**Background**

A specialist robot maker sells through dealers, who build small cells for machine tending, assembly and inspection. They ask for a small six-axis industrial arm that stands close to the machine it serves. The drives, controller and stop circuit already exist in a separate cabinet. About 800 arms will be made a year.

**Goals**

- Carry 7 kg, gripper included, with the wrist centre up to 906 mm from the base's turning axis.
- Return to a taught point within ±0.05 mm.
- Turn at least ±150° on the base, and reach over its own top to work behind itself without turning.
- Move the first three axes at 220°/s or more, and the three wrist axes at 400°/s or more.
- Hold its pose with full load when the power fails.
- Bring eight signal wires and two 3 mm air lines to the forearm for the gripper.

**Constraints**

- Mass: no more than 60 kg, so that two fitters can place it with a small hoist.
- Foot: four M12 bolts on a 175 mm square, as on the dealers' pedestals.
- Tool face: ISO 9409-1-31.5-4-M5.
- Protection: IP65 in every pose, against coolant spray and dust.
- No cable or hose may run outside the arm. One pluggable cable, at the back of the base, joins it to the cabinet.
- Duty: pick and place, two shifts a day.
- Service: a dealer's technician must be able to replace worn drive parts on site with hand tools, without cutting a wire, and to find any joint's zero without measuring instruments.

The designer's answer:

**What the reach asks of each joint**

I set J2 30 mm ahead of J1, make the upper arm 440 mm, and put the wrist centre 435 mm along and 35 mm above J3. The reach is 30 + 440 + √(435² + 35²) = 906 mm. The flange stands 86 mm further out.

J2 has the worst load. The payload alone gives 7 × 9.81 × 0.96 = 66 N m. With the arm's own weight I estimate 168 N m, to be worked out from the pieces' weights and confirmed on the first arm. J3 carries 7 × 9.81 × 0.52 = 36 N m of payload. If all 12 kg beyond it hung at 0.3 m, that would add 35 N m. J5 sees 6 N m from a load at the flange. J1 has no weight to lift, only inertia.

**No backlash at a metre**

A planetary reducer with one arc-minute of play moves the flange by 0.00029 × 990 = 0.29 mm at J1, where gravity does not take up the play. That is far outside ±0.05 mm. All six joints therefore get bought strain-wave units, whose crossed-roller bearings also carry the next link.

| Joint | Motor, N m × ratio | Rated / peak, N m | Speed, °/s |
|---|---|---|---|
| J1 | 2.39 × 80 | 153 / 395 | 315 |
| J2 | 2.39 × 101 | 178 / 433 | 250 |
| J3 | 1.27 × 80 | 76 / 178 | 355 |
| J4 | 0.32 × 77.5 | 19 / 44 | 450 |
| J5 | 0.32 × 80 | 17 / 29 | 450 |
| J6 | 0.32 × 51 | 9 / 23 | 700 |

The rated figures lie below motor torque times ratio, which leaves room for losses. J5 at 450°/s turns its motor at 75 × 80 = 6,000 rpm, so the 100 W motors are ordered for that speed; a 3,000 rpm type would give only 225°/s.

**Forks: drive on one side, cables on the other**

At J2 the reducer, adapter and motor are 42 + 8 + 120 = 170 mm long and fill the axis. A hollow reducer with the motor beside it would let cables through the middle, but it adds a belt to wear and tension. I hold the upper arm's barrel between two cheeks instead. The near one takes the drive; the far one takes a ball bearing on a hollow trunnion, and the cables. J3 and J5 are forks on the same plan.

A J3 motor on its own axis would end 206 mm from the middle, 98 mm outside the arm's cover. A belt moves it 165 mm toward J2, which also saves J2 about 1.5 × 9.81 × 0.163 = 2.4 N m. A J5 motor on its axis would stand 79 mm out of the forearm, so it too lies across the link and drives by a belt of 135 mm span.

J1 and J4 have hollow reducers with belts, because their cables must run along the axis. J6 is driven directly, from inside the wrist.

**Keeping two bearings on one axis**

A joint held at both ends binds if its seats disagree. The reducer locates each fork joint, and one ring of the idle bearing is free to slide by 0.5 mm. Elbow and wrist have a 12 mm datum bore, cut with the reducer's seat, from which the seat opposite is centred.

J2's adapter seat is too wide for the boring head and is milled with 0.13 mm of play. Two dowels therefore place the adapter, one in a hole and one in a slot 6.03 mm wide that points at the first. Two round holes 132 mm apart would not reliably accept both dowels. On the far side the seal ring lies loose in its cheek, centres itself on the bearing, and is then clamped.

**Hollow castings for 800 a year**

The large links are A356 sand castings, heat-treated to T6 and then milled. They part at the middle plane, with 1.5° of draft. Die casting cannot take the sand cores that these closed rooms need. Milling the upper arm from solid would start from about 588 × 179 × 170 mm, or 48 kg.

The arm's wall is 7 mm. Its shank is a box about 116 × 115 mm with a section modulus near 100 cm³, so J2's peak of 433 N m gives only 4 to 5 MPa. Casting and stiffness set the wall, not strength.

The pan-shaped covers need no cores and suit a gravity die; the flat ones are cut from sheet. Seal rings, stubs and the driven pulleys are turned from 6061, the motor adapters from 7075, and the cable sleeves from acetal. Motor plates and brackets are laser-cut steel. Gaskets are die-cut nitrile.

**Coolant at moving joints**

Six lip seals close the joints that the reducers' own seals leave open. None runs on a casting; the tracks that we make are hard-anodised aluminium. Most covers squeeze a 1 mm gasket to 0.8 mm. The bottom and belt covers bear metal to metal, with the gasket in a step. O-rings close the J2 and J6 drives and the nose.

**Cables that twist, sway and roll**

The bundle twists along J1 and J4, sways in a bow at J2, and rolls in a U beside J3 and J5. J1 has 345 mm of free length, so 170° gives 493° a metre. J4 has 296 mm, which gives 574°. Acetal sleeves keep the wires off the fast hollow shafts.

The screened pairs are 2.7 mm across; thicker robot cable would be too stiff for these loops. Five harnesses part at plugs in the base, upper arm, elbow and fork. The two air lines run with them. One 72-way connector takes the cabinet's cable.

**Assembly and service**

Each motor gets its plate or adapter on the bench. The shoulder goes onto the base, and the upper arm slides in from the far side before the far cheek closes it. Elbow, forearm and wrist follow, then the harnesses and covers. Only the J2 motor's leads go on earlier: they are plugged in before the motor enters the barrel, because no hand reaches its sockets there.

Belts are tightened by sliding the motor plates in slots. The J3 and J5 belts lie under side covers. J3's brake holds the forearm only through the belt; slackened with the forearm level, it would let it drop with up to 35 N m even without a gripper. So the gripper comes off, and J2 goes to 45° and J3 to 50° before that belt is touched: the forearm then hangs within a few degrees of its lowest point, with the flange 0.17 m above the level of the foot. If J3 cannot be driven there, a prop under the wrist first takes its 35 / 0.435 = 80 N. The J4 belt has a hatch, and its forked motor plate comes off past the harness once that is unplugged. The J1 motor plate is screwed from below, so that belt means lifting the arm off its pedestal. Slots on both sides of each joint's gap take one 3 mm key at zero.

**Check against the brief**

- **7 kg at 906 mm:** not shown yet. With the load's centre at the flange I estimate 168 of 178 N m at J2, too close for an estimate. The weights must be summed for J2 and J3 before release; an excess means lighter links or a larger reducer. J2's spare 10 N m would let the load's centre stand about 0.15 m beyond the flange, but J3, at 71 of 76 N m on its high estimate, allows only 0.07 m. Anything fixed to the forearm counts against the payload.
- **±0.05 mm:** to be tested.
- **Travel:** met. J1 turns ±170°, or at least ±150° with a longer buffer, and J3 goes back to −195°, past level behind.
- **Speed:** met, at least 250°/s against 220 and 450°/s against 400, with motors bought to reach 4,210 rpm at J1 and J2, 4,740 rpm at J3 and 6,000 rpm in the wrist.
- **Holding without power:** met. The brakes give 3.2 × 101 = 323 N m at J2 and 1.5 × 80 = 120 N m at J3, against 168 and about 71. The wrist brakes give at least 0.32 × 51 = 16 N m, against about 6.
- **Gripper lines, hidden cables, single plug:** met. Eight wires and two 3 mm air lines run inside to the forearm, and one 72-way plug serves the cabinet.
- **Mass:** met, 52 kg of the 60 allowed.
- **Foot and tool face:** met, with four M12 holes on a 175 mm square and four M5 threads on a 31.5 mm circle round a 40 mm spigot.
- **IP65:** to be tested.
- **Two-shift duty:** to be tested. The cable loops at J2, J3 and J5 have little or no margin in bending and need a life test, as does the twist at J1 and J4; a bundle that fails gets a longer or wider path. The reducers' life at this duty is still to be calculated.
- **Service:** missed at J1 and J2. Hand tools, plugs and zeroing are as asked, but J1's belt, motor and reducer cannot be changed on the pedestal, and J2's motor and reducer come out only with the upper arm off the shoulder. I ask the buyer whether a hoist is acceptable for these jobs. Both reducers carry the arm, so changing them means slinging it in any layout; if a hoist is refused for the belt and the motors, base, shoulder and upper arm need a new layout, which may add mass.
- **800 a year:** the processes suit it.

J1's stop holds the drive's peak torque, 395 / 0.1335 = 2,960 N at its screw, but not a full-speed crash. The payload and the 12 kg beyond J3 alone bring up to (7 × 0.99² + 12 × 0.77²) × 5.5² / 2 = 211 J, so if the cabinet's limits fail, the arm can break through and strike someone. Buffer, screw and lug must be sized to stop the loaded arm at full speed with the drive still pushing; a longer buffer may take some of the 20° that J1 has to spare each way.

Some weak spots stay open. J4, J5 and J6 have no stops of their own, and J2 and J3 have bumpers only at the rear. I ask the buyer whether the cabinet's joint limits are safety-rated; if not, these joints need stops there. With J3 at +65° the forearm passes the fork's edges by about 1.5 mm, little more than casting scatter, so that pose is tried on the first castings; if they touch, the hollow in the fork must be deepened. The J3 idle bearing's rating also needs confirming.

Not yet in the model that follows:

- J1's stronger stop, without which the arm is not released
- access to J1's belt and the J1 and J2 motors, which waits for the buyer's answer and holds up the base, shoulder and upper arm patterns

design.py (build123d, millimetres) builds the pieces and their assembly, and ends with product, the parts list, where each made piece names the folder of its shop programs. Its other words: bodies: what moves as one, the first standing still; joins: how the copies of a body hold; order: each copy with the way it comes from, and how far; show: about six seconds of the product at work; stands: false if it is held, hung or bolted down; mounted: what a wall, door or bench holds; yearly: how many are made in a year; spec: the ratings, loads, sizes and flows of such a product; tools: tool points with their payload; harnesses: wires and cables with their ends, holds and runs, cut to length; tolerances: datums, sizes and fits that matter, by piece. Part 1 of 5:

FILE: design.py
"""Six-axis industrial arm, 7 kg at 906 mm. It faces -x; its drives are on the near (-y) side and its cables on the far side."""

import math
from functools import cache
from typing import NamedTuple

from build123d import *


# ---------------------------------------------------------------- axes and pose
J2_X, J2_Z = -30, 380
UPPER_ARM, ELBOW_RISE, FOREARM, FLANGE_REACH = 440, 35, 435, 86
ARM_LEAN, WRIST_DROOP = 14, 19

# ---------------------------------------------------------------- shop standards
DRAFT, COVER_DRAFT, COVER_WALL, LEAD_IN = 1.5, 3, 3, 0.5
GASKET, GASKET_GAP, GASKET_WEB = 1, 0.8, 3.1
GASKET_W = 4  # a band of 50 Shore A that is narrow enough for the screws to squeeze
STEP_GASKET_W, STEP_GASKET_PLAY = 3.5, 0.5  # a sheet cover bears on the casting, and squeezes a narrow gasket into a step inside its screws
IDLE_FLOAT = 0.5  # the reducer locates a joint, so one ring of its idle bearing is free to slide
RING_PRESS = 0.08  # interference of the hard-anodised rings that the lip seals run on
MILLED_PLAY = 0.1  # in seats too wide for the boring head; no gear or bearing is centred by them
DATUM_D = 12  # bored with a reducer's seat; the idle bearing's seat opposite is centred on it
CAST_GAP = 3
ZERO_SLOT = 3  # each joint has a slot on both sides of its gap; one key drops into both at its zero
PITCH = {3: 0.5, 4: 0.7, 5: 0.8, 6: 1, 8: 1.25, 10: 1, 12: 1.75, 16: 1.5}
CLEAR = {3: 3.4, 4: 4.5, 5: 5.5, 6: 6.6, 8: 9}
CAP_HEAD = {3: 5.5, 4: 7, 5: 8.5, 6: 10, 8: 13, 12: 18}
HEX_KEY = {3: 2.5, 4: 3, 5: 4, 6: 5, 8: 6, 12: 8}
BUTTON_HEAD = {3: 5.7, 4: 7.6, 8: 14}
WASHER = {4: (4.3, 9, 0.8), 6: (6.4, 12, 1.6)}  # ISO 7089
DRILL_POINT = 140

# ---------------------------------------------------------------- base and connector box
DRUM_R, DRUM_FOOT_R, DRUM_KNEE, BASE_TOP, BASE_WALL = 120, 112, 180, 208, 10
FOOT, FOOT_H, FOOT_PAD, FOOT_PAD_Y, FOOT_BOLTS = 204, 24, 110, 107, 175
FOOT_SEAT_D, FOOT_SEAT_R, FOOT_SEAT_H = 80, 151, 6  # the flats under the floor bolts, and their centres' distance from the axis
BOX_SEAM, BOX_BACK, BOX_HALF, BOX_LOW, BOX_TOP, BOX_BEVEL, BOX_WALL = 64, 164, 72, 21.5, 200, 14, 5
BOX_GAP, BOX_LUG, BOX_BACK_WALL, PLATE_T, PLATE_EDGE = 1.5, 9, 11, 10, 2
BOX_FLANGE = [(84, BOX_LOW), (92, FOOT_H + 9, 12), (101.5, DRUM_KNEE), (101.5, BOX_TOP)]  # half width and height
DECK_LOW, DECK_TOP, SHELF_Z, SHELF_T = 184, 194, 158, 14
HATCH_D, HATCH_STEP_D, HATCH_SEAT_D, HATCH_DEPTH, HATCH_T = 164, 176, 197, 6, 3
BASE_WINDOW, EARTH_CORNER = (134, 26, DECK_LOW - 2), 25  # width, sill and lintel; one corner is filled for the earth screw
J1_SEAL, J1_COLLAR_D, J1_COLLAR = (200, 220, 7), 194, 9
STOP_X, STOP_D, STOP_H, STOP_SCREW, EAR_R = 133.5, 22, 16, 12, 16
LUG_REACH, LUG_W, LUG_LOW, LUG_TOP, LUG_BLEND = 135, 18, 210, 228, 10
KEEL_DROP, KEEL_HALF, KEEL_RUN = 8, 26, 16  # the rib under the stop's ear, which lies in a channel in the box's roof
BUMPER_D, BUMPER_H, BUMPER_STUD, OVERRUN = 20, 5, (5, 6), 1.5  # rear stops of J2 and J3, met so many degrees past the range
SOCKET_Z, SOCKET_FLANGE, SOCKET_BACK, SOCKET_CUTOUT = 90, 5, 10, (82, 35)  # cut-out of a size 16 B bulkhead housing
BOARD, BOARD_Z, BOARD_LIFT, BOARD_STUD = (100, 56, 1.6), 148, 6, 6
INLET_AT, OUTLET_PITCH, OUTLET_Y = (-1, -22), 15.2, -6
CELL_AT, CELL_PEG = (0, 17), (23.25, -6)  # AA cell holder
EARTH_AT, LOCK_WASHER_T, LUG_T, AIR_INLETS = [(-14, 54), (-44, 54)], 0.5, 0.8, [(16, 54), (36, 54)]

# ---------------------------------------------------------------- shoulder
SHOULDER_LOW, CHEEK_IN, CHEEK_OUT, CHEEK_R = 209.5, 77, 112, 81
# Rows: height; x at the front, front crease, rear crease and rear; y at the two creases and the side; roundness.
SHOULDER_ROWS = [
    (204, -120, -85, 85, 120, 84.7, 84.7, 120, 1),
    (215, -120, -85, 85, 120, 84.7, 84.7, 120, 1),
    (226, -120, -85, 85, 120, 84.7, 84.7, 120, 1),
    (248, -120, -85, 83, 118, 84.7, 85, 119, 0.95),
    (270, -116, -84, 75, 105, 86, 88, 117, 0.8),
    (292, -106, -85, 67, 86, 88, 91, 114.5, 0.5),
    (314, -100, -90, 62, 72, 91, 93, 112.5, 0.2),
    (336, -103, -99, 58, 62, 94, 95, 112, 0),
    (358, -110, -107.5, 54, 57, 95, 95, 112, 0),
    (380, -113, -110.5, 50.5, 53, 95, 95, 112, 0),
]
SHOULDER_FLOOR = [(-150, 211, 0), (-45, 278, 130), (72, 281, 70), (150, 222, 0)]
# Rows of the room in the cheek: height; x at its four corners; y inside and outside
CHEEK_ROOM = [(216, -52, -30, 30, 52, 84, 96), (226, -54, -31, 31, 54, 84, 98), (234, -72, -36, 36, 72, 84, 106), (265, -70, -36, 34, 64, 85, 106), (300, -72, -52, 36, 54, 86, 104)]
SHOULDER_LEDGE, SUPPORT_LOW, SUPPORT_OUT, SHOULDER_COVER_H = 229.5, 231, 94, 23
ROUND_COVER_D, ROUND_COVER_T = 122, 3
PAD, PAD_Y, PAD_Z, OVAL_PLATE_T = (50, 18), 120.5, 241, 2
TUNNEL = (34, 253, 272)  # width, floor and roof of the cable way
SUPPORT_WINDOW_TOP, SUPPORT_WEB = 296, 4  # above the cable way the window is blind
SHOULDER_COVER = [(0, 0, 79.5), (-88, -136, 12), (33, -136, 12), (166, -112, -120)]  # circles about J2, seen from the far side
J2_BEARING, J2_SEAL, J2_GROOVE = (100, 125, 13), (135, 150, 7), 122
J2_RING_FLANGE, J2_RING_PLAY = (152, 5), 0.6  # the ring lies loose in the support until its screws clamp it

# ---------------------------------------------------------------- upper arm
BARREL_HALF, ARM_WALL, TRUNNION_BORE, TRUNNION_END, TRUNNION_COLLAR = 76, 7, 80, 91, 106
# Rows: height; x at the front and rear; half width; corner radii at the front and rear.
SHANK_ROWS = [
    (20, -74, 76, 73, 18, 12), (50, -65, 76, 71, 18, 12), (80, -52, 76, 63, 20, 12), (110, -46, 76, 59, 22, 12),
    (140, -42, 76, 58, 22, 12), (170, -39, 76, 58, 22, 12), (200, -38, 77, 60, 22, 12), (230, -37, 79, 70, 20, 12),
    (260, -38, 80, 81, 18, 12), (290, -37, 78, 84, 14, 12), (320, -34, 72, 83, 12, 12),
]
PRONG_TILT, PRONG_SPAN, PRONG_R, PRONG_LOW_R = 9, 165, 64, 59
PRONG_IN, PRONG_FLOOR, PRONG_LAND, PRONG_RIM, ARM_COVER_H = 69, 78, 88, 10, 19
LOOP_WALL = 4  # where the J3 cable loop runs along it, the rim is this much wider and flush with the cover's screw bosses
CROTCH = [(-110, 245, 0), (-39, 256, 6), (-17, 319, 22), (66, 324, 22), (92, 285, 6), (130, 275, 0)]
CROTCH_FLARE = [(44, 235), (55, 258), (PRONG_IN, 292)]  # half width and height
J2_RANGE, J3_RANGE = (-96, 130), (-195, 65)
SCOOP = [(79.5, 90), (84.5, 215)]  # radius and place along J4 of the hollow that lets the folded forearm roll
ARM_WINDOW = [(14, -37, 8), (28, -22, 8), (28, 27, 8)]  # corner circles of the J3 motor's way, about its shaft
HEAD_ROOM = [(-30, 235), (72, 235), (74, 285, 5), (60, 305), (-8, 305), (-26, 262, 5)]  # round the J3 motor
HEAD_ROOM_NEAR, HEAD_ROOM_FAR, HEAD_ROOM_BLEND = 50, 65, 3  # it hollows the far prong's root, which no riser feeds
HEAD_ROOM_CORNERS = [(75, 9), (-31, 16)]  # x and radius of its far corners
ARM_PLUGS, ARM_PLUG_Y, PLUG_BOSS_D = [(-15, 91), (24, 91)], 67, 18
J3_BEARING, J3_SEAL, J3_IDLE_SEAL = (50, 65, 7), (86, 100, 7), (55, 70, 8)

# ---------------------------------------------------------------- elbow, extension and forearm, from the J4 line above J3
BEAM_HALF_W, BEAM_HALF_H, BEAM_EDGE, SEAM = 60, 54.5, 6, 1
FORK_HALF_W = 65  # the extension widens to this
ELBOW_FRONT, ELBOW_BACK, ELBOW_HALF, ELBOW_WALL, ELBOW_COVER_H = -115, 54, PRONG_IN - CAST_GAP, 7, 19
ELBOW_SIDE = [(-125, -BEAM_HALF_H, 0), (-82, -BEAM_HALF_H, 16), (-56, -104, 12), (36, -104, 40), (62, -86, 8), (62, 57, 30), (-125, BEAM_HALF_H, 0)]
ELBOW_COVER = (57, -86, 39, 14)  # half width, bottom, top and corner
ELBOW_WINDOW = [(-35, -74, 8), (47, -74, 8), (47, 27, 8), (-35, 27, 8)]
ELBOW_WEB, BULKHEAD_BACK, BULKHEAD_FRONT = 35, -89, -99
ELBOW_PLUG, ELBOW_PLUG_Y = (-72, -17), 61.5
# Two lugs behind the idle bearing, between the ways to the reducer's screws, carry a plate whose pillars reach out through the J3 stub
ELBOW_LUG_Y, ELBOW_LUG_R, ELBOW_LUG_W, ELBOW_LUG_ANGLES = ELBOW_HALF - 24, 26.5, 7, (45, 90)
BELT_HATCH, BELT_HATCH_X, BELT_HATCH_Z, BELT_HATCH_RIM = (62, 78), -63, 52.5, 13  # over the J4 belt
J4_SEAL, J4_COLLAR_D, J4_COLLAR = (90, 100, 5), 86, 6
EXTENSION_BACK, FOREARM_ROOT, EXTENSION_WEB, FOREARM_PILOT = -116, -216, -146, (66, 3)
FORK_R, FORK_IN, FORK_FLOOR, FORK_LAND, FORK_RIM, FORK_CROTCH, FORK_KNEE = 47.5, 39, 45.5, 53, 8.5, -357, -315
FORK_RELIEF = (40.5, 35)  # half gap and height; it lets the nose swing to 120 degrees
FORK_CAST, FORK_RUN_OUT, FORK_CUTTER = 37, -372, 20  # half gap as cast; the fork's inner faces are milled from the tips to the run-out
ROOT_WALL, CROTCH_WALL, FAR_WINDOW, NEAR_WINDOW = 12, 8, (-345, -228, 78), (-325, -262, 46)
USER_SOCKET_X, USER_PAD_Z, USER_SOCKET_BACK, DRIVER_HOLE = -262, 56, 10, 13
AIR_TUBE, FITTING_H, AIR_OUTLETS = 3, 6.5, [(USER_SOCKET_X + 20, 0), (USER_SOCKET_X - 20, 0)]
J5_BEARING, J5_IDLE_SEAL = (40, 52, 7), (45, 55, 4)

# ---------------------------------------------------------------- wrist, from J5
WRIST_HALF, WRIST_FACE, WRIST_TAIL, NOSE_D, NOSE_H, WRIST_ROOM, WRIST_NECK = 37.5, -59, 53, 78, 22, 44, -51
WRIST_GIRTH = [(NOSE_D / 2 + 2, -65), (NOSE_D / 2 + 2, -47), (52, -14), (52, 14), (39, WRIST_TAIL + 2)]
WRIST_HOLLOW = [(-40, 18), (-28, 35, 8), (12, 35, 20), (43, 23, 3)]  # above and below the motor
NOSE_GAP, NOSE_RING = 0.3, (71, 1.5)  # the nose bears on the J6 unit alone; an O-ring closes the gap under its rim
FLANGE_D, FLANGE_T = 54, 3.5
WRIST_FLAT, LEAD_GROOVE = -51.5, (10, 2)  # where the flats begin, and the way for the J6 motor's leads
TOOL_SPIGOT, TOOL_RECESS, TOOL_DEPTH, TOOL_CIRCLE, TOOL_PIN = 40, 20, 4, 31.5, 5  # ISO 9409-1-31.5-4-M5


# ---------------------------------------------------------------- drives
class Reducer(NamedTuple):
    """A strain-wave unit. z = 0 is its flange's seat, and its output face lies at z = length."""
    flange_d: float
    flange_h: float
    flange_bolts: tuple  # pitch circle, count, thread
    out_d: float
    length: float
    out_bolts: tuple
    out_depth: float
    spline_d: float
    shaft: tuple  # diameter, bore, from, to
    body_d: float = 0  # the pilot of a cup unit
    o_rings: tuple = ()  # in the two faces of an open unit
    boss: float = 0  # how far the housing of a cup unit's input bearing stands behind its flange


class Motor(NamedTuple):
    """An AC servo. z = 0 is its face, and its shaft points to +z."""
    frame: float
    pilot: float
    bolts: tuple
    flange_h: float
    shaft_d: float
    shaft_l: float
    stator_l: float
    brake_l: float
    encoder_l: float


class Belt(NamedTuple):
    """An HTD stage."""
    pitch: float
    motor_teeth: int
    teeth: int
    span: float
    width: float


J1_UNIT = Reducer(142, 22, (132, 12, 5), 115, 44, (100, 16, 5), 12, 81, (45, 36, 0.5, 78))
J2_UNIT = Reducer(142, 20, (132, 12, 5), 110, 42, (100, 16, 5), 10, 81, (36, 19, -4, 36), o_rings=((118, 1.5), (85, 1.5)))
J3_UNIT = Reducer(107, 10, (96, 10, 5), 58, 34, (42, 8, 8), 14, 63, (14, 0, -25, 4), 86)
J4_UNIT = Reducer(80, 18, (74, 12, 3), 64, 34, (54, 12, 3), 8, 43, (25, 19, -43, 33.5))
J5_UNIT = Reducer(74, 4, (67, 10, 3), 40, 19.5, (27, 8, 4), 7, 43, (8, 0, -14.5, 4.2), 60, boss=3)  # 26.5 long: output 8, flat cup set 12.5, input bearing and seal 6
J6_UNIT = Reducer(70, 16.5, (64, 8, 3, 0), 50, 23.5, (44, 8, 3), 6, 36, (18, 8, -3, 18.5), o_rings=((38, 1), (20, 1)))
MOTOR_750 = Motor(80, 70, (90, 4, 6), 8, 19, 25, 66, 32, 22)
MOTOR_400 = Motor(60, 50, (70, 4, 5), 7, 14, 25, 68, 30, 20)
MOTOR_100 = Motor(40, 30, (46, 2, 4, 45), 4, 8, 14, 50, 26, 16)
J1_BELT, J3_BELT = Belt(5, 40, 40, 80, 12), Belt(5, 24, 24, PRONG_SPAN, 9)
J4_BELT, J5_BELT = Belt(3, 25, 38, 46.8, 6), Belt(3, 25, 25, 135, 6)
HTD = {5: (0.57, 3, 2.16, 1.7), 3: (0.38, 1.8, 1.28, 1.2)}  # pitch line above the tips, width of the belt's tooth, groove depth, belt back
HTD_GROOVE = {5: (1.63, 0.48, 6), 3: (0.95, 0.3, 10)}  # root radius, tip radius, and flare of the flanks
J1_BELT_Z, J3_BELT_Y, SMALL_BELT_Z = 169, 97, 11
SOCKET_BLOCK, POWER_SOCKET, SIGNAL_SOCKET = 10, -6, 6.5
KEY_PLAY, PILOT_PLAY, PILOT_CORD, OUTPUT_BORE, DOWEL = 0.03, 0.3, 1, 16, (6, 16)
KEYS = {8: (3, 1.2), 14: (5, 2), 19: (6, 2.5), 25: (3, 1.2), 45: (5, 2)}  # by shaft: width, and height above it
SHAFT_THREAD = {8: 3, 14: 5, 19: 6}  # in the end of a motor's shaft
J1_PLATE_T, J2_ADAPTER_T, J3_PLATE_T, SMALL_PLATE_T = 6, 8, 5, 4
J2_ADAPTER_D, J2_ADAPTER_RIM = 147, 5
J6_ADAPTER = (2, 8, 55)  # flange, overall thickness, hub
PILLAR, PILLAR_STUD, BELT_TAKE_UP = 35, 8, 3
J1_SLEEVE, J4_SLEEVE, J5_SLEEVE = (28, 33, 52, 3, 92, 13), (14, 17, 30, 3, 85, 0), (26, 30, 51.7, 2, 28, 0)  # bore, tube, collar, its height, tube's length, neck
J5_SLEEVE_RIM, SLEEVE_PIN, SLEEVE_PIN_AT = 49, (2, 6), (0, -23)  # the idle bearing's outer ring traps the collar by its rim, and a pin keys it
J3_STUB, J5_STUB = (40, 90, 4, 72, 8.5, 20), (32, 72, 3, 56, 6, 12)  # bore, flange, its height, pilot, its length, shoulder
BRACKET_T, BRACKET_BEND, BRACKET_FOOT, BRACKET_PITCH = 2, 3, (24, 8), 16
TONGUE_W, TONGUE_L, LONG_TONGUE_L, TONGUE_OFFSET, TONGUE_EAR = 10, 20, 38, 9.5, 1
STRUT_W, STRUT_L, STRUT_PAD_L = 18, 124, 115
CRANK_WEB, CRANK_REACH, CRANK_TIP = (-16, -7), 15, 8
TIE_PAD_L, TIE_PAD_WALL, TIE_SETBACK = 13, 1.5, 6
STUB_PILLAR, STUB_PILLAR_RISE, PRONG_PILLAR = 40, 11.5, 10
J2_TIE_ANGLE, J5_TIE_ANGLE = 105, 240  # where a loop's inner end is tied, from its link's x toward z
PLUG_LEDGE_T, PLUG_LEDGE_L, ARM_LEDGE_L = 10, 25, 36  # a plug plate's cast ledge, and its reach from the screws into the wall
# Plug pairs: the housing, and the middle of its window in the plate.
MOTOR_PAIRS = {"power": ("Micro-Fit 2x3", -24, 0), "encoder": ("DF11 2x3", 24, 0)}
BASE_PAIRS = {"arm power": ("Micro-Fit 2x6", -28, 11), "elbow power": ("Micro-Fit 2x3", -9, 11), "wrist power": ("Micro-Fit 2x7", 12, 11), "user lines": ("DF11 2x4", 33, 11)}
ELBOW_PAIRS = {"forearm power": ("Micro-Fit 2x6", 12.5, 10), "forearm signals": ("DF11 2x10", -11.5, 10)}
ELBOW_UNIONS, UNION_NUT_H = [(16, 22), (-1, 22)], 4


# ================================================================ frames, sketches and holes
def facing(origin, normal, x_dir):
    return Plane(origin, x_dir, normal).location


def near(y, x=0, z=0):
    return facing((x, -y, z), (0, -1, 0), (1, 0, 0))


def far(y, x=0, z=0):
    return facing((x, y, z), (0, 1, 0), (-1, 0, 0))


def front(x, y=0, z=0):
    return facing((x, y, z), (-1, 0, 0), (0, -1, 0))


def rear(x, y=0, z=0):
    return facing((x, y, z), (1, 0, 0), (0, 1, 0))


def up(z, x=0, y=0):
    return Pos(x, y, z)


def down(z, x=0, y=0):
    return facing((x, y, z), (0, 0, -1), (1, 0, 0))


def spin(angle):
    return Rot(0, 0, angle)


def polar(r, angle):
    return r * math.cos(math.radians(angle)), r * math.sin(math.radians(angle))


def ring(circle, count, thread=None, start=None):
    """A bolt ring; it straddles the x axis unless start is given."""
    return [polar(circle / 2, (180 / count if start is None else start) + 360 * k / count) for k in range(count)]


def grid(dx, dy, x=0, y=0):
    return [(x + i * dx / 2, y + j * dy / 2) for i, j in ((-1, -1), (1, -1), (1, 1), (-1, 1))]


def both_sides(spots):
    return [*spots, *[(-x, *rest) for x, *rest in reversed(spots)]]


def slope(run, angle=DRAFT):
    return run * math.tan(math.radians(angle))


def pilot_r(seat):
    """The radius of what slides into a seat."""
    return seat / 2 - 0.015


def flat_face(edges):
    face = Face(Wire(edges))
    return face if face.normal_at().Z > 0 else -face


def rounded(corners):
    """A polygon through (x, y) or (x, y, corner radius)."""
    points, runs = [Vector(c[0], c[1]) for c in corners], []
    for k, corner in enumerate(corners):
        p, r = points[k], corner[2] if len(corner) > 2 else 0
        a, b = (points[k - 1] - p).normalized(), (points[(k + 1) % len(points)] - p).normalized()
        half = math.acos(max(a.dot(b), -1)) / 2
        runs.append([p + a * (r / math.tan(half)), p + (a + b).normalized() * (r / math.sin(half) - r), p + b * (r / math.tan(half))] if r else [p])
    edges = []
    for run, following in zip(runs, runs[1:] + runs[:1]):
        edges += [Edge.make_three_point_arc(*run)] if len(run) > 1 else []
        edges.append(Edge.make_line(run[-1], following[0]))
    return flat_face(edges)


def oblong(x0, x1, y0, y1, r=0):
    return rounded([(x0, y0, r), (x1, y0, r), (x1, y1, r), (x0, y1, r)])


def disc(d, x=0, y=0):
    return Pos(x, y) * Face(Wire.make_circle(d / 2))


def wrapped(circles, inset=0):
    """The outline that a band takes, counter-clockwise round circles (x, y, r); a negative r presses it in."""
    circles = [(Vector(x, y), r - inset) for x, y, r in circles]
    normals = [math.degrees(math.atan2((b - a).Y, (b - a).X) - math.acos((ra - rb) / (b - a).length))
               for (a, ra), (b, rb) in zip(circles, circles[1:] + circles[:1])]
    edges = []
    for k, (centre, r) in enumerate(circles):
        sweep = (normals[k] - normals[k - 1]) % 360 - (360 if r < 0 else 0)
        arc = [centre + Vector(*polar(r, normals[k - 1] + sweep * t)) for t in (0, 0.5, 1)]
        following, rf = circles[(k + 1) % len(circles)]
        edges += [Edge.make_three_point_arc(*arc), Edge.make_line(arc[2], following + Vector(*polar(rf, normals[k])))]
    return flat_face(edges)


def slot(a, b, width):
    return wrapped([(*a, width / 2), (*b, width / 2)])


def turn(profile, at=Location(), mode=Mode.ADD):
    """Revolves a profile of (radius, height) about the z axis of a frame."""
    revolve(at * (Plane.XZ * rounded(profile)), at.z_axis, mode=mode)


def pocket(sketch, depth):
    extrude(sketch, -depth, mode=Mode.SUBTRACT)


def round_ends(builder, axis, radius):
    faces = builder.faces().sort_by(axis)
    fillet(faces[0].edges() + faces[-1].edges(), radius)


def spun(profile):
    return Solid.revolve(Plane.XZ * rounded(profile), 360, Axis.Z)


class Holes(NamedTuple):
    """Like holes that go down from the frame at. kind: clear, tap, tap through, ream or ream through."""
    at: Location
    spots: list
    d: float
    depth: float
    kind: str = "clear"
    counterbore: tuple = ()  # diameter, and height above the frame
    countersink: float = 0

    @property
    def core(self):
        return round(self.d - {"tap": PITCH.get(self.d), "ream": 0.2, "clear": 0}[self.kind.split()[0]], 2)

    @property
    def drilled(self):
        return self.depth + {"tap": 2 * PITCH.get(self.d, 0), "ream": 1}.get(self.kind, 0)

    def solids(self):
        r, core = self.d / 2, self.core / 2
        profile = [(0, 0), (r, 0)]
        if self.counterbore:
            d, rise = self.counterbore
            profile = [(0, rise), (d / 2, rise), (d / 2, 0), (r, 0)]
        if self.countersink:
            profile = [(0, 0), (self.countersink / 2, 0), (r, r - self.countersink / 2)]
        point = [(core, -self.depth), (core, -self.drilled), (0, -self.drilled - slope(core, 90 - DRILL_POINT / 2))]
        hole = spun([*profile, (r, -self.depth), *(point if self.drilled > self.depth else [(0, -self.depth)])])
        return [self.at * Pos(x, y) * hole for x, y in self.spots]


class Bore(NamedTuple):
    """A stepped bore that goes down from the frame at. Steps: (diameter, depth), with "H7" on a seat, which has a lead-in."""
    at: Location
    steps: list

    def solids(self):
        profile, top = [(0, 1), (self.steps[0][0] / 2 + LEAD_IN * (len(self.steps[0]) > 2), 1)], 0
        for d, depth, *fit in self.steps:
            profile += [(d / 2 + LEAD_IN, -top), (d / 2, -top - LEAD_IN)] if fit else [(d / 2, -top)] if top else []
            profile.append((d / 2, -depth))
            top = depth
        return [self.at * spun([*profile, (0, -top)])]


class Slot(NamedTuple):
    """A slot for the zeroing key or a dowel, between two points; the frame at lies on its floor."""
    at: Location
    ends: list
    height: float = 3
    width: float = ZERO_SLOT

    def solids(self):
        return [self.at * Solid.extrude(slot(*self.ends, self.width), (0, 0, self.height))]


def machine(features):
    """Cuts a piece's bores and slots, and then its holes."""
    for feature in features.values():
        if isinstance(feature, (Bore, Slot)):
            add(feature.solids(), mode=Mode.SUBTRACT)
    if holes := [solid for feature in features.values() if isinstance(feature, Holes) for solid in feature.solids()]:
        add(holes, mode=Mode.SUBTRACT)


def bolt_holes(at, bolts, depth, kind="clear", **more):
    return Holes(at, ring(*bolts), CLEAR[bolts[2]] if kind == "clear" else bolts[2], depth, kind, **more)


def idle_seats(seal, bearing):
    """The steps of a bore for a lip seal and the bearing behind it."""
    return [(seal[1], seal[2], "H7"), (bearing[1], seal[2] + IDLE_FLOAT + bearing[2], "H7")]


def bumper_thread(at):
    return Holes(at, [(0, 0)], BUMPER_STUD[0], BUMPER_STUD[1] + 1.2, "tap")


def bumper_boss(at):
    """Leaves the boss standing in the gap that is being built."""
    turn([(0, 0), (BUMPER_D / 2 + 1, 0, 1), (BUMPER_D / 2 + 2, -12), (0, -22)], at, Mode.SUBTRACT)


def plug_boss(at, height, stock):
    """The blended boss round a lifting thread."""
    r = PLUG_BOSS_D / 2
    turn([(0, stock), (r - 0.5, stock), (r, 2 - height, height - 3), (r + height, -height), (0, -height - 2)], at)


def about_axis(at, angle, r):
    """A frame on the far side, at r from a joint's axis; its y points away from the axis."""
    return at * spin(90 - angle) * Pos(0, r)


def tip_radius(belt, teeth):
    return teeth * belt.pitch / (2 * math.pi) - HTD[belt.pitch][0]


def prong_outline(inset=0):
    return wrapped([(0, 0, PRONG_R), (0, -PRONG_SPAN, PRONG_LOW_R)], inset)


def prong_pocket(side, inset=0):
    with BuildSketch() as sketch:
        add(prong_outline(PRONG_RIM + inset))
        if side is far:
            add(wrapped([(-LOOP_WALL, 8, PRONG_R), (-LOOP_WALL, -PRONG_SPAN - 8, PRONG_LOW_R)], PRONG_RIM + inset), mode=Mode.INTERSECT)
    return sketch.sketch.face()


def fork_outline(inset=0, root=FOREARM_ROOT - 0.5, corner=3):
    """The forearm's side, at the level of its covers."""
    edge, crown = inset + slope(FORK_LAND), 400
    half, x = BEAM_HALF_H - edge, root - inset - corner
    return wrapped([(x, half - corner, corner), (FORK_KNEE, half - crown, crown), (-FOREARM, 0, FORK_R - edge),
                    (FORK_KNEE, crown - half, crown), (x, corner - half, corner)])


def pad_outline(inset=0):
    return slot(*both_sides([((PAD[0] - PAD[1]) / 2, 0)]), PAD[1] - 2 * inset)


def shoulder_cover_outline(inset=0):
    return wrapped(SHOULDER_COVER, inset)


def elbow_cover_outline(inset=0):
    half, low, top, r = ELBOW_COVER
    return oblong(inset - half, half - inset, low + inset, top - inset, r - inset)


def belt_hatch_outline(inset=0, r=5.5):
    x, y = (size / 2 - inset for size in BELT_HATCH)
    return oblong(-x, x, -y, y, r)


def belt_hatch_opening(grow=0):
    return belt_hatch_outline(BELT_HATCH_RIM - grow, 5.5 + grow)


def keel(top):
    """The dip in a top edge; the further under the stop's ear, the wider."""
    spread = (NOTCH_TOP - top) / 4
    return [(KEEL_HALF + KEEL_RUN + spread, top, 12), (KEEL_HALF + spread, top - KEEL_DROP, 12)]


def box_outline(inset=0, r=6, channel=True):
    half, top, bevel = BOX_HALF - inset, BOX_TOP - inset, BOX_BEVEL - inset / 2
    return rounded(both_sides([(half, BOX_LOW + inset, r), (half, top - bevel, r), (half - bevel, top, r), *keel(top) * channel]))


# ---------------------------------------------------------------- links as posed, and where each drive sits on its link
ARM = Pos(J2_X, 0, J2_Z) * Rot(0, ARM_LEAN, 0)
ELBOW = ARM * Pos(0, 0, UPPER_ARM + ELBOW_RISE)
WRIST = ELBOW * Pos(-FOREARM, 0, 0) * Rot(0, -WRIST_DROOP, 0)
PRONG = Pos(0, 0, UPPER_ARM) * Rot(0, -PRONG_TILT, 0)
J1_SEAT_Z = DECK_TOP + J1_UNIT.length
J2_OUT_Y = 95
J2_LEDGE_Y = J2_OUT_Y - J2_UNIT.length - J2_ADAPTER_T
J3_OUT_Y = PRONG_FLOOR - J3_UNIT.length
COLLAR_END = ELBOW_FRONT - J4_COLLAR
J4_OUT_X = BULKHEAD_FRONT - J4_UNIT.length
J4_PLATE_X = BULKHEAD_BACK + PILLAR
J5_OUT_Y = FORK_FLOOR - J5_UNIT.length
J5_MOTOR_X = J5_BELT.span - FOREARM
J6_LEDGE_X = WRIST_FACE + 5
J6_SEAT_X = J6_LEDGE_X - J6_ADAPTER[0]
FLANGE_H = FLANGE_REACH + J6_SEAT_X - J6_UNIT.length
FORK_COVER_H = FORK_HALF_W - FORK_LAND - GASKET_GAP
J5_SLEEVE_DEPTH = idle_seats(J5_IDLE_SEAL, J5_BEARING)[1][1] + IDLE_FLOAT + J5_SLEEVE[3]
J2_RING_Y = TRUNNION_END + IDLE_FLOAT
FOOT_SEAT_Z, NOTCH_TOP = BOX_LOW - BOX_GAP, BOX_TOP + BOX_GAP
FOOT_SEATS = [polar(FOOT_SEAT_R, angle) for angle in (135, 225)]  # the box's notch makes the two at the rear
J2_BUMPER = Pos(J2_X, 0, J2_Z) * Rot(0, OVERRUN - J2_RANGE[0], 0) * front(SHANK_ROWS[3][2] + slope(SHANK_ROWS[3][3]) + BUMPER_H, 0, 97)
REAR_SCOOP_R, REAR_SCOOP_START = 82, -EXTENSION_BACK - CAST_GAP  # radius and place along J4 of the hollow that lets the forearm roll with J3 on its bumper
J3_BUMPER = up(UPPER_ARM) * Rot(0, OVERRUN - J3_RANGE[0], 0) * down(ELBOW_RISE + BEAM_HALF_H + 0.5 + BUMPER_H, BUMPER_D / 2 - REAR_SCOOP_START)
BOX_FRONT = BOX_SEAM + GASKET_GAP
BOX_TAPER = slope(BOX_BACK - BOX_FRONT)

# ---------------------------------------------------------------- screw patterns
BOX_SCREWS = both_sides([(82, 45), (85, 112), (88, 186)])
PLATE_SCREWS = both_sides([(62, 31), (62, 120), (52, 190)])
SOCKET_SCREWS = grid(103, 32, 0, SOCKET_Z)  # size 16 B bulkhead housing
BOARD_SCREWS = grid(BOARD[0] - 9, BOARD[1] - 9)
HATCH_SCREWS = ring(185, 12)
J1_PLATE_SCREWS = grid(16, 110, 40)
J3_PLATE_SCREWS = grid(83, 22, 0, 15)
J4_PLATE_SCREWS = grid(54, 14, 0, 9)
J5_PLATE_SCREWS = grid(30, 62)
ROUND_COVER_SCREWS, PAD_SCREWS = ring(80, 4, start=60), both_sides([(15, 0)])
SUPPORT_SCREWS, SUPPORT_DOWELS = both_sides([(52, 252), (29, 262)]), both_sides([(39, 247)])
J2_DOWELS, J2_DOWEL_DEPTH = ring(J2_UNIT.flange_bolts[0], 2, start=0), 9
DOWEL_FLOAT, DOWEL_SLOT_PLAY = 0.5, 0.03  # the second dowel of a pair lies in a slot that points at the first: its room each way along it, and in all across it
ROOT_SCREWS, ROOT_DOWEL = grid(50, 62), [(0, 42)]
J2_RING_BOLTS, J3_STUB_BOLTS, J5_STUB_BOLTS = (144, 12, 3, 0), (81, 6, 4), (64, 4, 3)
J6_BOLTS = [(x, y) for x, y in ring(*J6_UNIT.flange_bolts) if abs(y) > 1]  # two of the eight would break through the wrist's flats
BRACKET_SCREWS = both_sides([(BRACKET_PITCH / 2, 0)])
PILLAR_PLATE_SCREWS = [polar(ELBOW_LUG_R, angle) for angle in ELBOW_LUG_ANGLES]
BELT_HATCH_SEAT = up(BELT_HATCH_Z, BELT_HATCH_X)
BELT_HATCH_SCREWS = [(i * (BELT_HATCH[0] / 2 - 5), j * (BELT_HATCH[1] / 2 - 5)) for i in (-1, 0, 1) for j in (-1, 0, 1) if i or j]
# Rim screws lie in notches: x, y, and the way that the notch opens.
ARM_NOTCHES = [(*polar(PRONG_R - 6, 35), 35), (56.5, -46, 0), (54.5, -119, 0), (43.5, -195.5, -35)]
ARM_NOTCHES += [(-x, y, 180 - way) for x, y, way in reversed(ARM_NOTCHES)]
SHOULDER_NOTCHES = [*[(*polar(73.5, a), a) for a in (-15, 45, 105, 165)], (-83, -62, 170), (-80, -142, 270), (25, -142, 270), (47.5, -70, -20)]
ELBOW_NOTCHES = [(51, 22, 0), (-51, 22, 180), (-51, -69, 180), (51, -69, 0)]
ARM_COVER_SCREWS, SHOULDER_COVER_SCREWS, ELBOW_COVER_SCREWS = ([n[:2] for n in notches] for notches in (ARM_NOTCHES, SHOULDER_NOTCHES, ELBOW_NOTCHES))
NOTCH_W, NOTCH_FLOOR = 10, 6
FORK_COVER_SCREWS = [(-232, 48), (-324, 48), (-414, 42.5), (-476, 0), (-414, -42.5), (-324, -48), (-232, -48)]
FORK_SCREW_SEAT, FORK_TIP_SEAT = 6, 4
ARM_COVER_MOUNTS, FORK_COVER_MOUNTS = [(3, -71), (34, -71)], [(-363, 20), (-363, -20)]
MOUNT_PAD_D, MOUNT_PAD_H = 13, 0.6

# Earth screws, each on its own link; the wire leaves toward -x
BASE_EARTH = rear(BOX_SEAM, 59, 34) * spin(-80)
SUPPORT_EARTH = far(SUPPORT_OUT, -48, 280) * spin(15)
ARM_EARTH = PRONG * far(PRONG_FLOOR, 41.5, -139) * spin(105)
ELBOW_EARTH = rear(ELBOW_BACK, -45, -40) * spin(200)
FORK_EARTH = far(FORK_FLOOR, FORK_CROTCH + CROTCH_WALL / 2, 29)

# Cable brackets, each on its own link; a bracket's tongue points to its +y
J1_BRACKET = down(SHELF_Z - J1_PLATE_T, 33) * spin(90)
SUPPORT_BRACKET = far(SUPPORT_OUT, -2, SUPPORT_WINDOW_TOP + 5) * spin(170)
J2_BRACKET = about_axis(far(TRUNNION_END), J2_TIE_ANGLE, 45) * spin(180)
MOTOR_BRACKET = down(0, 0, 52)  # on the back of the J2 motor's adapter
ARM_BRACKET = PRONG * far(PRONG_FLOOR, 6, -124) * spin(180)
PRONG_BRACKET = PRONG * far(PRONG_FLOOR, 27, -96) * spin(90)  # on two pillars
PILLAR_PLATE = far(ELBOW_LUG_Y, 0, -ELBOW_RISE)
ELBOW_BRACKET = PILLAR_PLATE * up(SMALL_PLATE_T, 0, STUB_PILLAR_RISE)  # on two pillars
J4_BRACKET = rear(ELBOW_BACK, 0, 31) * spin(180)
ROOT_BRACKET = rear(FOREARM_ROOT + FOREARM_PILOT[1], 0, 17) * spin(180)
FORK_BRACKET = far(FORK_FLOOR, FAR_WINDOW[0] - 6, -29) * spin(90)
BASE_PLUG_PLATE = rear(BOX_SEAM, -61, 102) * spin(-90)
ARM_PLUG_PLATE = PRONG * far(56, -24, -PRONG_SPAN) * spin(90)
ELBOW_PLUG_PLATE = rear(22, 39.5, 8) * spin(90)
FORK_PLUG_PLATE = far(16, J5_MOTOR_X + 8, -30)


# ================================================================ castings
# Each has a skin and a room. Their argument is the stock that the foundry adds on machined faces.
BASE_CUTS = {
    "J1 seat": Bore(up(BASE_TOP), [(J1_UNIT.out_d, BASE_TOP - DECK_TOP, "H7"), (76, BASE_TOP - DECK_LOW + 3)]),
    "hatch seat": Bore(down(0), [(HATCH_SEAT_D, HATCH_DEPTH), (HATCH_STEP_D, HATCH_DEPTH + GASKET_GAP)]),
    "J1 bolts": bolt_holes(up(DECK_TOP), J1_UNIT.out_bolts, DECK_TOP - DECK_LOW),
    "stop": Holes(up(BASE_TOP), [(STOP_X, 0)], STOP_SCREW, BASE_TOP - NOTCH_TOP + KEEL_DROP, "tap through"),
    "floor bolts": Holes(down(0), grid(FOOT_BOLTS, FOOT_BOLTS), 13.5, FOOT_H),
    "floor dowels": Holes(down(0), grid(130, 180)[::2], 8, 10, "ream"),
    "hatch screws": Holes(down(HATCH_DEPTH), HATCH_SCREWS, 4, 9, "tap"),
    "J1 bolt seats": bolt_holes(down(DECK_LOW), J1_UNIT.out_bolts, 1, counterbore=(14, 3)),
    "tap ways": Holes(up(BASE_TOP), J1_PLATE_SCREWS, 7, BASE_TOP - DECK_LOW + 3),
    "motor plate screws": Holes(up(SHELF_Z + SHELF_T), J1_PLATE_SCREWS, 6, SHELF_T, "tap through"),
    "box screws": Holes(rear(BOX_SEAM), BOX_SCREWS, 5, 11, "tap"),
    "near pad": Holes(near(FOOT_PAD_Y), both_sides([(41, 11)]), 6, 9, "tap"),
    "far pad": Holes(far(FOOT_PAD_Y), both_sides([(41, 11)]), 6, 9, "tap"),
    "earth": Holes(BASE_EARTH, [(0, 0)], 4, 7, "tap through"),
    "plug plate": Holes(BASE_PLUG_PLATE, BRACKET_SCREWS, 3, 5.5, "tap"),
    "J1 zero": Slot(near(DRUM_R - 2, 0, BASE_TOP), [(0, 3), (0, -6)]),
}


def drum_profile(top):
    return [(0, FOOT_H - 9), (DRUM_FOOT_R - 11, FOOT_H - 9), (DRUM_FOOT_R, FOOT_H + 9, 12), (DRUM_R, DRUM_KNEE), (DRUM_R, top), (0, top)]


def box_notch(stock=0):
    return rear(BOX_SEAM + stock) * rounded(both_sides([(DRUM_R, FOOT_SEAT_Z + stock), (DRUM_R, NOTCH_TOP - stock), *keel(NOTCH_TOP - stock)]))


@cache
def base_skin(stock=0):
    with BuildPart() as skin:
        extrude(Plane.XZ * oblong(-FOOT, FOOT, -5, FOOT_H), FOOT / 2 + 10, both=True, taper=DRAFT)
        half, pad, crown = FOOT / 2, FOOT_PAD / 2, FOOT / 2 + slope(FOOT / 2)
        side = [(half, half, 8), (pad + 3, half), (pad - 0.6 * stock, FOOT_PAD_Y + stock)]
        plan = both_sides([*[(x, -y, *r) for x, y, *r in reversed(side)], (crown, 0), *side])
        extrude(up(-3 * stock) * rounded(plan), FOOT_H + 10, mode=Mode.INTERSECT)
        turn(drum_profile(BASE_TOP + stock))
        collar, top, low = J1_COLLAR_D / 2, BASE_TOP + J1_COLLAR + stock, NOTCH_TOP - KEEL_DROP - stock - 1
        turn([(collar - 6, BASE_TOP), (collar + stock, BASE_TOP), (collar + stock, top - LEAD_IN), (collar + stock - LEAD_IN, top), (collar - 6, top)])
        extrude(up(low) * wrapped([(90, -48, 4), (STOP_X, 0, EAR_R), (90, 48, 4)]), BASE_TOP + stock - low)
        extrude(box_notch(stock), DRUM_R, mode=Mode.SUBTRACT)
    return skin.part


@cache
def base_room(stock=0):
    width, sill, lintel = BASE_WINDOW
    roof = BASE_TOP - BASE_WALL
    with BuildPart() as room:
        turn([(0, -5), (HATCH_D / 2, -5), (HATCH_D / 2, FOOT_H), (DRUM_FOOT_R - BASE_WALL, FOOT_H + 10, 6),
              (DRUM_R - BASE_WALL, roof, 8), (72, roof, 5), (62, lintel), (0, lintel)])
        frame = [(BOX_SEAM - 18, DRUM_R), (BOX_SEAM - 18, 76), (BOX_SEAM - 7, width / 2 - 2)]
        extrude(up(-10) * rounded([*frame, *[(x, -y) for x, y in reversed(frame)], (DRUM_R, -DRUM_R), (DRUM_R, DRUM_R)]), BASE_TOP + 10, mode=Mode.SUBTRACT)
        corner = [(width / 2 - EARTH_CORNER, sill, 6), (width / 2, sill + EARTH_CORNER, 6)]
        extrude(rear(BOX_SEAM - 24) * rounded([(-width / 2, sill, 6), *corner, *both_sides([(width / 2, lintel, 6)])]), 30)
        for y0, y1 in ((49, DRUM_R), (-DRUM_R, -49)):  # shelves for the J1 motor plate
            extrude(up(SHELF_Z + 2) * oblong(25, DRUM_R, y0, y1, 7), SHELF_T - 2, mode=Mode.SUBTRACT)
        extrude([up(SHELF_Z - stock) * disc(11, x, y) for x, y in J1_PLATE_SCREWS], 3 + stock, mode=Mode.SUBTRACT)
        plug_ledge(BASE_PLUG_PLATE, stock, 8)
    return room.part


def make_base():
    with BuildPart() as base:
        add(base_skin())
        add(base_room(), mode=Mode.SUBTRACT)
        extrude([up(FOOT_SEAT_Z) * disc(FOOT_SEAT_D, x, y) for x, y in FOOT_SEATS], FOOT_SEAT_H, mode=Mode.SUBTRACT)
        machine(BASE_CUTS)
    return base.part


BOX_CUTS = {
    "base screws": Holes(rear(BOX_FRONT + BOX_LUG), BOX_SCREWS, CLEAR[5], BOX_LUG, counterbore=(10, 25)),
    "plate screws": Holes(rear(BOX_BACK), PLATE_SCREWS, 4, 6.5, "tap"),
}
LABEL_RECESS = (110, 158, 84, 118, BOX_HALF - 3)  # x, x, z, z and the floor's y


def box_skin(stock=0):
    """The rear of the drum with its flange, and the box that stands on it."""
    with BuildPart() as skin:
        turn(drum_profile(BASE_TOP))
        cheeks = both_sides([(DRUM_R, BOX_LOW), (DRUM_R, BOX_TOP), (2 * KEEL_HALF, BOX_TOP), (KEEL_HALF, DRUM_KNEE)])
        extrude(rear(BOX_FRONT - stock) * rounded(cheeks), DRUM_R, taper=DRAFT, mode=Mode.INTERSECT)
        extrude(rear(BOX_FRONT - stock) * rounded(both_sides([*BOX_FLANGE, *keel(BOX_TOP)])), BOX_LUG + 2 + stock, taper=DRAFT)
        extrude(rear(BOX_FRONT - stock) * box_outline(), BOX_BACK - BOX_FRONT + 2 * stock, taper=DRAFT)
    return skin.part

def box_room(stock=0):
    with BuildPart() as room:
        extrude(rear(BOX_FRONT - stock) * box_outline(BOX_WALL), BOX_BACK - BOX_BACK_WALL - BOX_FRONT + stock, taper=DRAFT)
        fillet(room.faces().sort_by(Axis.X)[-1].edges(), 2)
        extrude(rear(BOX_BACK - BOX_BACK_WALL) * box_outline(17.5, channel=False), BOX_BACK_WALL + stock, taper=COVER_DRAFT)
    return room.part


def make_connector_box():
    with BuildPart() as box:
        add(box_skin())
        add(box_room(), mode=Mode.SUBTRACT)
        extrude(near(LABEL_RECESS[4]) * oblong(*LABEL_RECESS[:4], 3.5), 3, mode=Mode.SUBTRACT)
        machine(BOX_CUTS)
    return box.part


SHOULDER_CUTS = {
    "J1 seat": Bore(down(SHOULDER_LOW), [(J1_SEAL[1], J1_SEAL[2], "H7"), (J1_SEAL[1] - 8, 12.5), (J1_UNIT.flange_d + MILLED_PLAY, J1_SEAT_Z - SHOULDER_LOW, "H7"),
                                         (J1_SLEEVE[2], J1_SEAT_Z + J1_SLEEVE[3] - SHOULDER_LOW, "H7"), (36, TUNNEL[1] - SHOULDER_LOW + 1)]),
    "J2 seat": Bore(far(-CHEEK_IN, J2_X, J2_Z), [(J2_UNIT.flange_d + 4, 3), (J2_UNIT.out_d, J2_OUT_Y - CHEEK_IN, "H7")]),
    "cover seat": Bore(near(CHEEK_OUT, J2_X, J2_Z), [(ROUND_COVER_D + 2, ROUND_COVER_T)]),
    "J1 bolts": bolt_holes(down(J1_SEAT_Z), J1_UNIT.flange_bolts, 10, "tap"),
    "J2 bolts": bolt_holes(near(J2_OUT_Y + 8, J2_X, J2_Z), J2_UNIT.out_bolts, 8, counterbore=(10, 7)),
    "cover screws": Holes(near(CHEEK_OUT - ROUND_COVER_T, J2_X, J2_Z), ROUND_COVER_SCREWS, 3, 8, "tap"),
    "pad": Holes(near(PAD_Y, 0, PAD_Z), PAD_SCREWS, 4, 8, "tap"),
    "support screws": Holes(far(CHEEK_IN), SUPPORT_SCREWS, 8, 13, "tap"),
    "support dowels": Holes(far(CHEEK_IN), SUPPORT_DOWELS, 6, 8, "ream"),
    "bumper": bumper_thread(J2_BUMPER),
    "J1 zero": Slot(near(DRUM_R - 2, 0, SHOULDER_LOW), [(0, -3), (0, 8)]),
    "J2 zero": Slot(far(-CHEEK_IN - 8, J2_X + CHEEK_R, J2_Z), [(-4, 0), (1, 0)], 8),
}


def shoulder_section(z, x_front, x0, x1, x_rear, y0, y1, y_side, roundness):
    """Four arcs of the drum at the bottom; higher up, two cheeks that are flat in the middle and roll off to a crease."""
    side = []
    for k in range(25):
        t = -math.cos(math.pi * k / 24) / 2 + (k / 12 - 1) / 2
        arc = (math.sqrt(2 - t * t) - 1) / (math.sqrt(2) - 1)
        flat = 1 - (max(abs(t) - 0.75, 0) / 0.25) ** 1.6
        crease = y0 + (y1 - y0) * (t + 1) / 2
        side.append((x0 + (x1 - x0) * (t + 1) / 2, crease + (y_side - crease) * (roundness * arc + (1 - roundness) * flat)))
    steps = list(range(len(side)))
    return up(z) * flat_face([
        Edge.make_spline([Vector(x, -y) for x, y in side], parameters=steps),
        end_curve(x1, -y1, x_rear),
        Edge.make_spline([Vector(x, y) for x, y in reversed(side)], parameters=steps),
        end_curve(x0, y0, x_front)])


def end_curve(x, y, crown):
    arc = Edge.make_three_point_arc((x, y), (crown, 0), (x, -y))
    return Edge.make_spline([arc @ (k / 10) for k in range(11)], parameters=list(range(11)))


@cache
def turret():
    """The shoulder and its support as one body, before the gap between the cheeks is cut."""
    with BuildPart() as body:
        loft([shoulder_section(*row) for row in SHOULDER_ROWS])
        half = body.faces().sort_by(Axis.Z)[-1].split(Plane.YZ.offset(J2_X), Keep.BOTTOM)
        revolve(half, Axis((J2_X, 0, J2_Z), (0, 1, 0)), 180)
    return body.part


def shoulder_gap():
    with BuildPart() as gap:
        extrude(near(CHEEK_IN) * rounded([*SHOULDER_FLOOR, (150, 500), (-150, 500)]), -2 * DRUM_R)
        fillet([e for e in gap.faces().sort_by(Axis.Y)[0].edges() if e.center().Z < 300], 16)
        pocket(up(SHOULDER_LEDGE) * disc(4 * DRUM_R), 30)
        bumper_boss(J2_BUMPER)
    return gap.part


def stop_lug():
    flank = [(-LUG_REACH, LUG_W / 2, 1), (0.3 - DRUM_R, LUG_W / 2, LUG_BLEND), (4 - DRUM_R, 30), (8 - DRUM_R, 30)]
    with BuildPart() as lug:
        extrude(Plane.XZ * oblong(-LUG_REACH, 12 - DRUM_R, LUG_LOW, LUG_TOP, 3), 32, both=True, taper=DRAFT)
        extrude(up(LUG_LOW - 1) * rounded([*flank, *[(x, -y, *r) for x, y, *r in reversed(flank)]]), LUG_TOP - LUG_LOW + 2, mode=Mode.INTERSECT)
    return lug.part


@cache
def shoulder_skin(stock=0):
    with BuildPart() as skin:
        add(turret())
        extrude(far(CHEEK_IN + stock) * oblong(-150, 150, SHOULDER_LEDGE + stock, 500), DRUM_R, mode=Mode.SUBTRACT)
        pocket(up(SHOULDER_LOW - stock) * disc(3 * DRUM_R), 20)
        extrude(near(PAD_Y - 10, 0, PAD_Z) * pad_outline(-2), 10 + stock, taper=10)
        add(stop_lug())
    return skin.part


@cache
def shoulder_room(stock=0):
    width, floor, roof = TUNNEL
    with BuildPart() as room:
        extrude(near(70) * rounded([(-150, 190), (150, 190), *[(x, z - 8, r) for x, z, r in reversed(SHOULDER_FLOOR)]]), -127)
        extrude(up(200) * disc(J1_SEAL[1] - 14), 100, mode=Mode.INTERSECT)
        turn([(0, 190), (J1_UNIT.flange_d / 2 + 8, 190), (J1_UNIT.flange_d / 2 + 8, floor + 1, 6), (0, floor + 1)], mode=Mode.SUBTRACT)
        loft([up(z) * rounded([(x0, -inner, 4), (x1, -outer, 4), (x2, -outer, 4), (x3, -inner, 4)]) for z, x0, x1, x2, x3, inner, outer in CHEEK_ROOM], ruled=True)
        extrude(far(-width) * oblong(-width / 2, width / 2, floor, roof, 6), width + CHEEK_IN + 5)
        seat, ledge = J1_SEAT_Z - stock, SHOULDER_LOW + 12.5 - stock
        turn([(0, 200), (J1_SEAL[1] / 2 - 6.5, 200), (J1_SEAL[1] / 2 - 6.5, ledge), (J1_UNIT.flange_d / 2 - 2.5, ledge),
              (J1_UNIT.flange_d / 2 - 2.5, seat), (15, seat), (15, floor + 5), (0, floor + 5)])
    return room.part


def make_shoulder():
    with BuildPart() as shoulder:
        add(shoulder_skin())
        add(shoulder_gap(), mode=Mode.SUBTRACT)
        add(shoulder_room(), mode=Mode.SUBTRACT)
        machine(SHOULDER_CUTS)
    return shoulder.part


SUPPORT_DOWEL_DEPTH = 9
SUPPORT_DOWEL_SLOT = Slot(near(-CHEEK_IN - SUPPORT_DOWEL_DEPTH, *SUPPORT_DOWELS[1]), both_sides([(DOWEL_FLOAT, 0)]), SUPPORT_DOWEL_DEPTH, DOWEL[0] + DOWEL_SLOT_PLAY)
SUPPORT_CUTS = {
    "bearing seat": Bore(near(-CHEEK_IN, J2_X, J2_Z), [(J2_RING_FLANGE[0] + J2_RING_PLAY, J2_RING_FLANGE[1]), (J2_SEAL[0] + J2_RING_PLAY, J2_RING_Y + IDLE_FLOAT - CHEEK_IN),
                                                       (J2_BEARING[1] - 6, SUPPORT_OUT - CHEEK_IN)]),
    "ring screws": bolt_holes(far(J2_RING_Y, J2_X, J2_Z), J2_RING_BOLTS, J2_RING_Y - CHEEK_IN - J2_RING_FLANGE[1], counterbore=(6, SUPPORT_OUT - J2_RING_Y)),
    "shoulder screws": Holes(far(CHEEK_IN + 9), SUPPORT_SCREWS, CLEAR[8], 9, counterbore=(14, 9)),
    "dowel": Holes(near(-CHEEK_IN), SUPPORT_DOWELS[:1], DOWEL[0], SUPPORT_DOWEL_DEPTH, "ream"),
    "dowel slot": SUPPORT_DOWEL_SLOT,
    "cover screws": Holes(far(SUPPORT_OUT, J2_X, J2_Z), SHOULDER_COVER_SCREWS, 4, 9, "tap"),
    "earth": Holes(SUPPORT_EARTH, [(0, 0)], 4, 9, "tap"),
    "bracket": Holes(SUPPORT_BRACKET, BRACKET_SCREWS, 3, 8, "tap"),
}


def support_blank(stock=0):
    """The far cheek: it is bolted on after the upper arm, and carries the idle bearing and the cables."""
    (width, floor, roof), depth = TUNNEL, SUPPORT_OUT - CHEEK_IN + 2 * stock
    with BuildPart() as blank:
        add(turret())
        extrude(far(CHEEK_IN - stock) * oblong(-150, 150, SUPPORT_LOW, 500), depth, taper=DRAFT, mode=Mode.INTERSECT)
        for top, web in ((SUPPORT_WINDOW_TOP, SUPPORT_WEB + stock), (roof, 0)):
            extrude(near(-SUPPORT_OUT - stock) * oblong(-width / 2, width / 2, floor - 2, top, 8), depth - web, taper=2, mode=Mode.SUBTRACT)
    return blank.part


def make_shoulder_support():
    with BuildPart() as support:
        add(support_blank())
        machine(SUPPORT_CUTS)
    return support.part


ARM_CUTS = {
    "J2 seat": Bore(near(BARREL_HALF), [(J2_ADAPTER_D, BARREL_HALF - J2_LEDGE_Y, "H7")]),
    "datum": Bore(far(TRUNNION_END) * spin(-90), [(TRUNNION_BORE, TRUNNION_END - BARREL_HALF + 6, "H7")]),
    "J3 seat": Bore(PRONG * near(PRONG_FLOOR), [(J3_UNIT.body_d, PRONG_FLOOR - PRONG_IN + 1, "H7")]),
    "stub seat": Bore(PRONG * far(PRONG_FLOOR), [(J3_STUB[3], PRONG_FLOOR - PRONG_IN + 1, "H7")]),
    "J2 bolts": bolt_holes(near(J2_LEDGE_Y), J2_UNIT.flange_bolts, 13.5, "tap"),
    "J2 dowels": Holes(near(J2_LEDGE_Y), J2_DOWELS, DOWEL[0], J2_DOWEL_DEPTH, "ream"),
    "J3 bolts": bolt_holes(PRONG * near(PRONG_FLOOR), J3_UNIT.flange_bolts, PRONG_FLOOR - PRONG_IN, "tap through"),
    "stub bolts": bolt_holes(PRONG * far(PRONG_FLOOR), J3_STUB_BOLTS, PRONG_FLOOR - PRONG_IN, "tap through"),
    "motor plate screws": Holes(PRONG * near(PRONG_FLOOR, 0, -PRONG_SPAN), J3_PLATE_SCREWS, 4, 8.5, "tap"),
    "near cover screws": Holes(PRONG * near(PRONG_LAND), ARM_COVER_SCREWS, 4, 9, "tap"),
    "far cover screws": Holes(PRONG * far(PRONG_LAND), ARM_COVER_SCREWS, 4, 9, "tap"),
    "J2 bracket": Holes(J2_BRACKET, BRACKET_SCREWS, 3, 8, "tap"),
    "arm bracket": Holes(ARM_BRACKET, BRACKET_SCREWS, 3, 5.5, "tap"),
    "prong pillars": Holes(PRONG_BRACKET, BRACKET_SCREWS, 3, BOARD_STUD + 0.2, "tap"),
    "plug plate": Holes(ARM_PLUG_PLATE, BRACKET_SCREWS, 3, 5.5, "tap"),
    "earth": Holes(ARM_EARTH, [(0, 0)], 4, 8, "tap"),
    "bumper": bumper_thread(J3_BUMPER),
    "J2 zero": Slot(near(BARREL_HALF - 8, CHEEK_R), [(4, 0), (-1, 0)], 8),
    "J3 zero": Slot(up(UPPER_ARM + PRONG_R - 2, 0, -PRONG_IN), [(0, 3), (0, -8)]),
    "lifting threads": Holes(near(ARM_PLUG_Y), ARM_PLUGS, 8, 12, "tap", counterbore=(PLUG_BOSS_D, 4)),  # for the screws of the transport bracket that the slings hook into
    "upper gauge hole": Holes(front(-CHEEK_R - 0.5, -62), [(0, 0)], 4, 5, "tap"),
    "lower gauge hole": Holes(Rot(0, -15, 0) * front(-CHEEK_R - 0.5, -62), [(0, 0)], 4, 5, "tap"),
}


def shank_section(z, x0, x1, half, r0, r1, wall=0):
    x0, x1, half, r0, r1 = x0 + wall, x1 - wall, half - wall, r0 - wall, r1 - wall
    return up(z) * rounded([(x0, -half, r0), (x1, -half, r1), (x1 + slope(half), 0, 300), (x1, half, r1), (x0, half, r0), (x0 - slope(half), 0, 300)])


def j4_line(j3):
    """A frame on the upper arm whose z is the J4 axis, with J3 at this angle."""
    return up(UPPER_ARM) * Rot(0, -j3, 0) * front(0, 0, ELBOW_RISE) * spin(90)


def scoop(wall=0):
    with BuildPart() as hollow:
        (r0, x0), (r1, x1) = SCOOP
        turn([(0, x0), (r0 + wall, x0), (r1 + wall, x1), (0, x1)], j4_line(J3_RANGE[1]))
        extrude(near(0) * disc(2 * UPPER_ARM), CROTCH_FLARE[1][0], both=True, mode=Mode.INTERSECT)
    return hollow.part


def plug_ledge(at, stock=0, depth=PLUG_LEDGE_T, length=PLUG_LEDGE_L):
    """Leaves the ledge for a plug plate standing in the room that is being built."""
    extrude(at * up(-depth) * oblong(-13, 13, -length, 5, 4), depth, mode=Mode.SUBTRACT)
    extrude(at * up(-depth) * oblong(-13, 13, -7, 5, 4), depth + stock, mode=Mode.SUBTRACT)


def arm_gap():
    """The space between the prongs."""
    with BuildPart() as gap:
        extrude(Plane.XZ * rounded([*CROTCH, (130, 550), (-110, 550)]), PRONG_LAND, both=True)
        (y0, z0), (y1, z1), (y2, z2) = CROTCH_FLARE
        extrude(Plane.YZ * rounded(both_sides([(y0, z0), (y1, z1, 60), (y2, z2, 60), (y2, 560)])), 150, both=True, mode=Mode.INTERSECT)
        add(scoop())
        bumper_boss(J3_BUMPER)
        turn([(0, REAR_SCOOP_START), (REAR_SCOOP_R, REAR_SCOOP_START, CAST_GAP), (REAR_SCOOP_R, -FOREARM_ROOT), (0, -FOREARM_ROOT)], j4_line(J3_RANGE[0] - OVERRUN))
    return gap.part
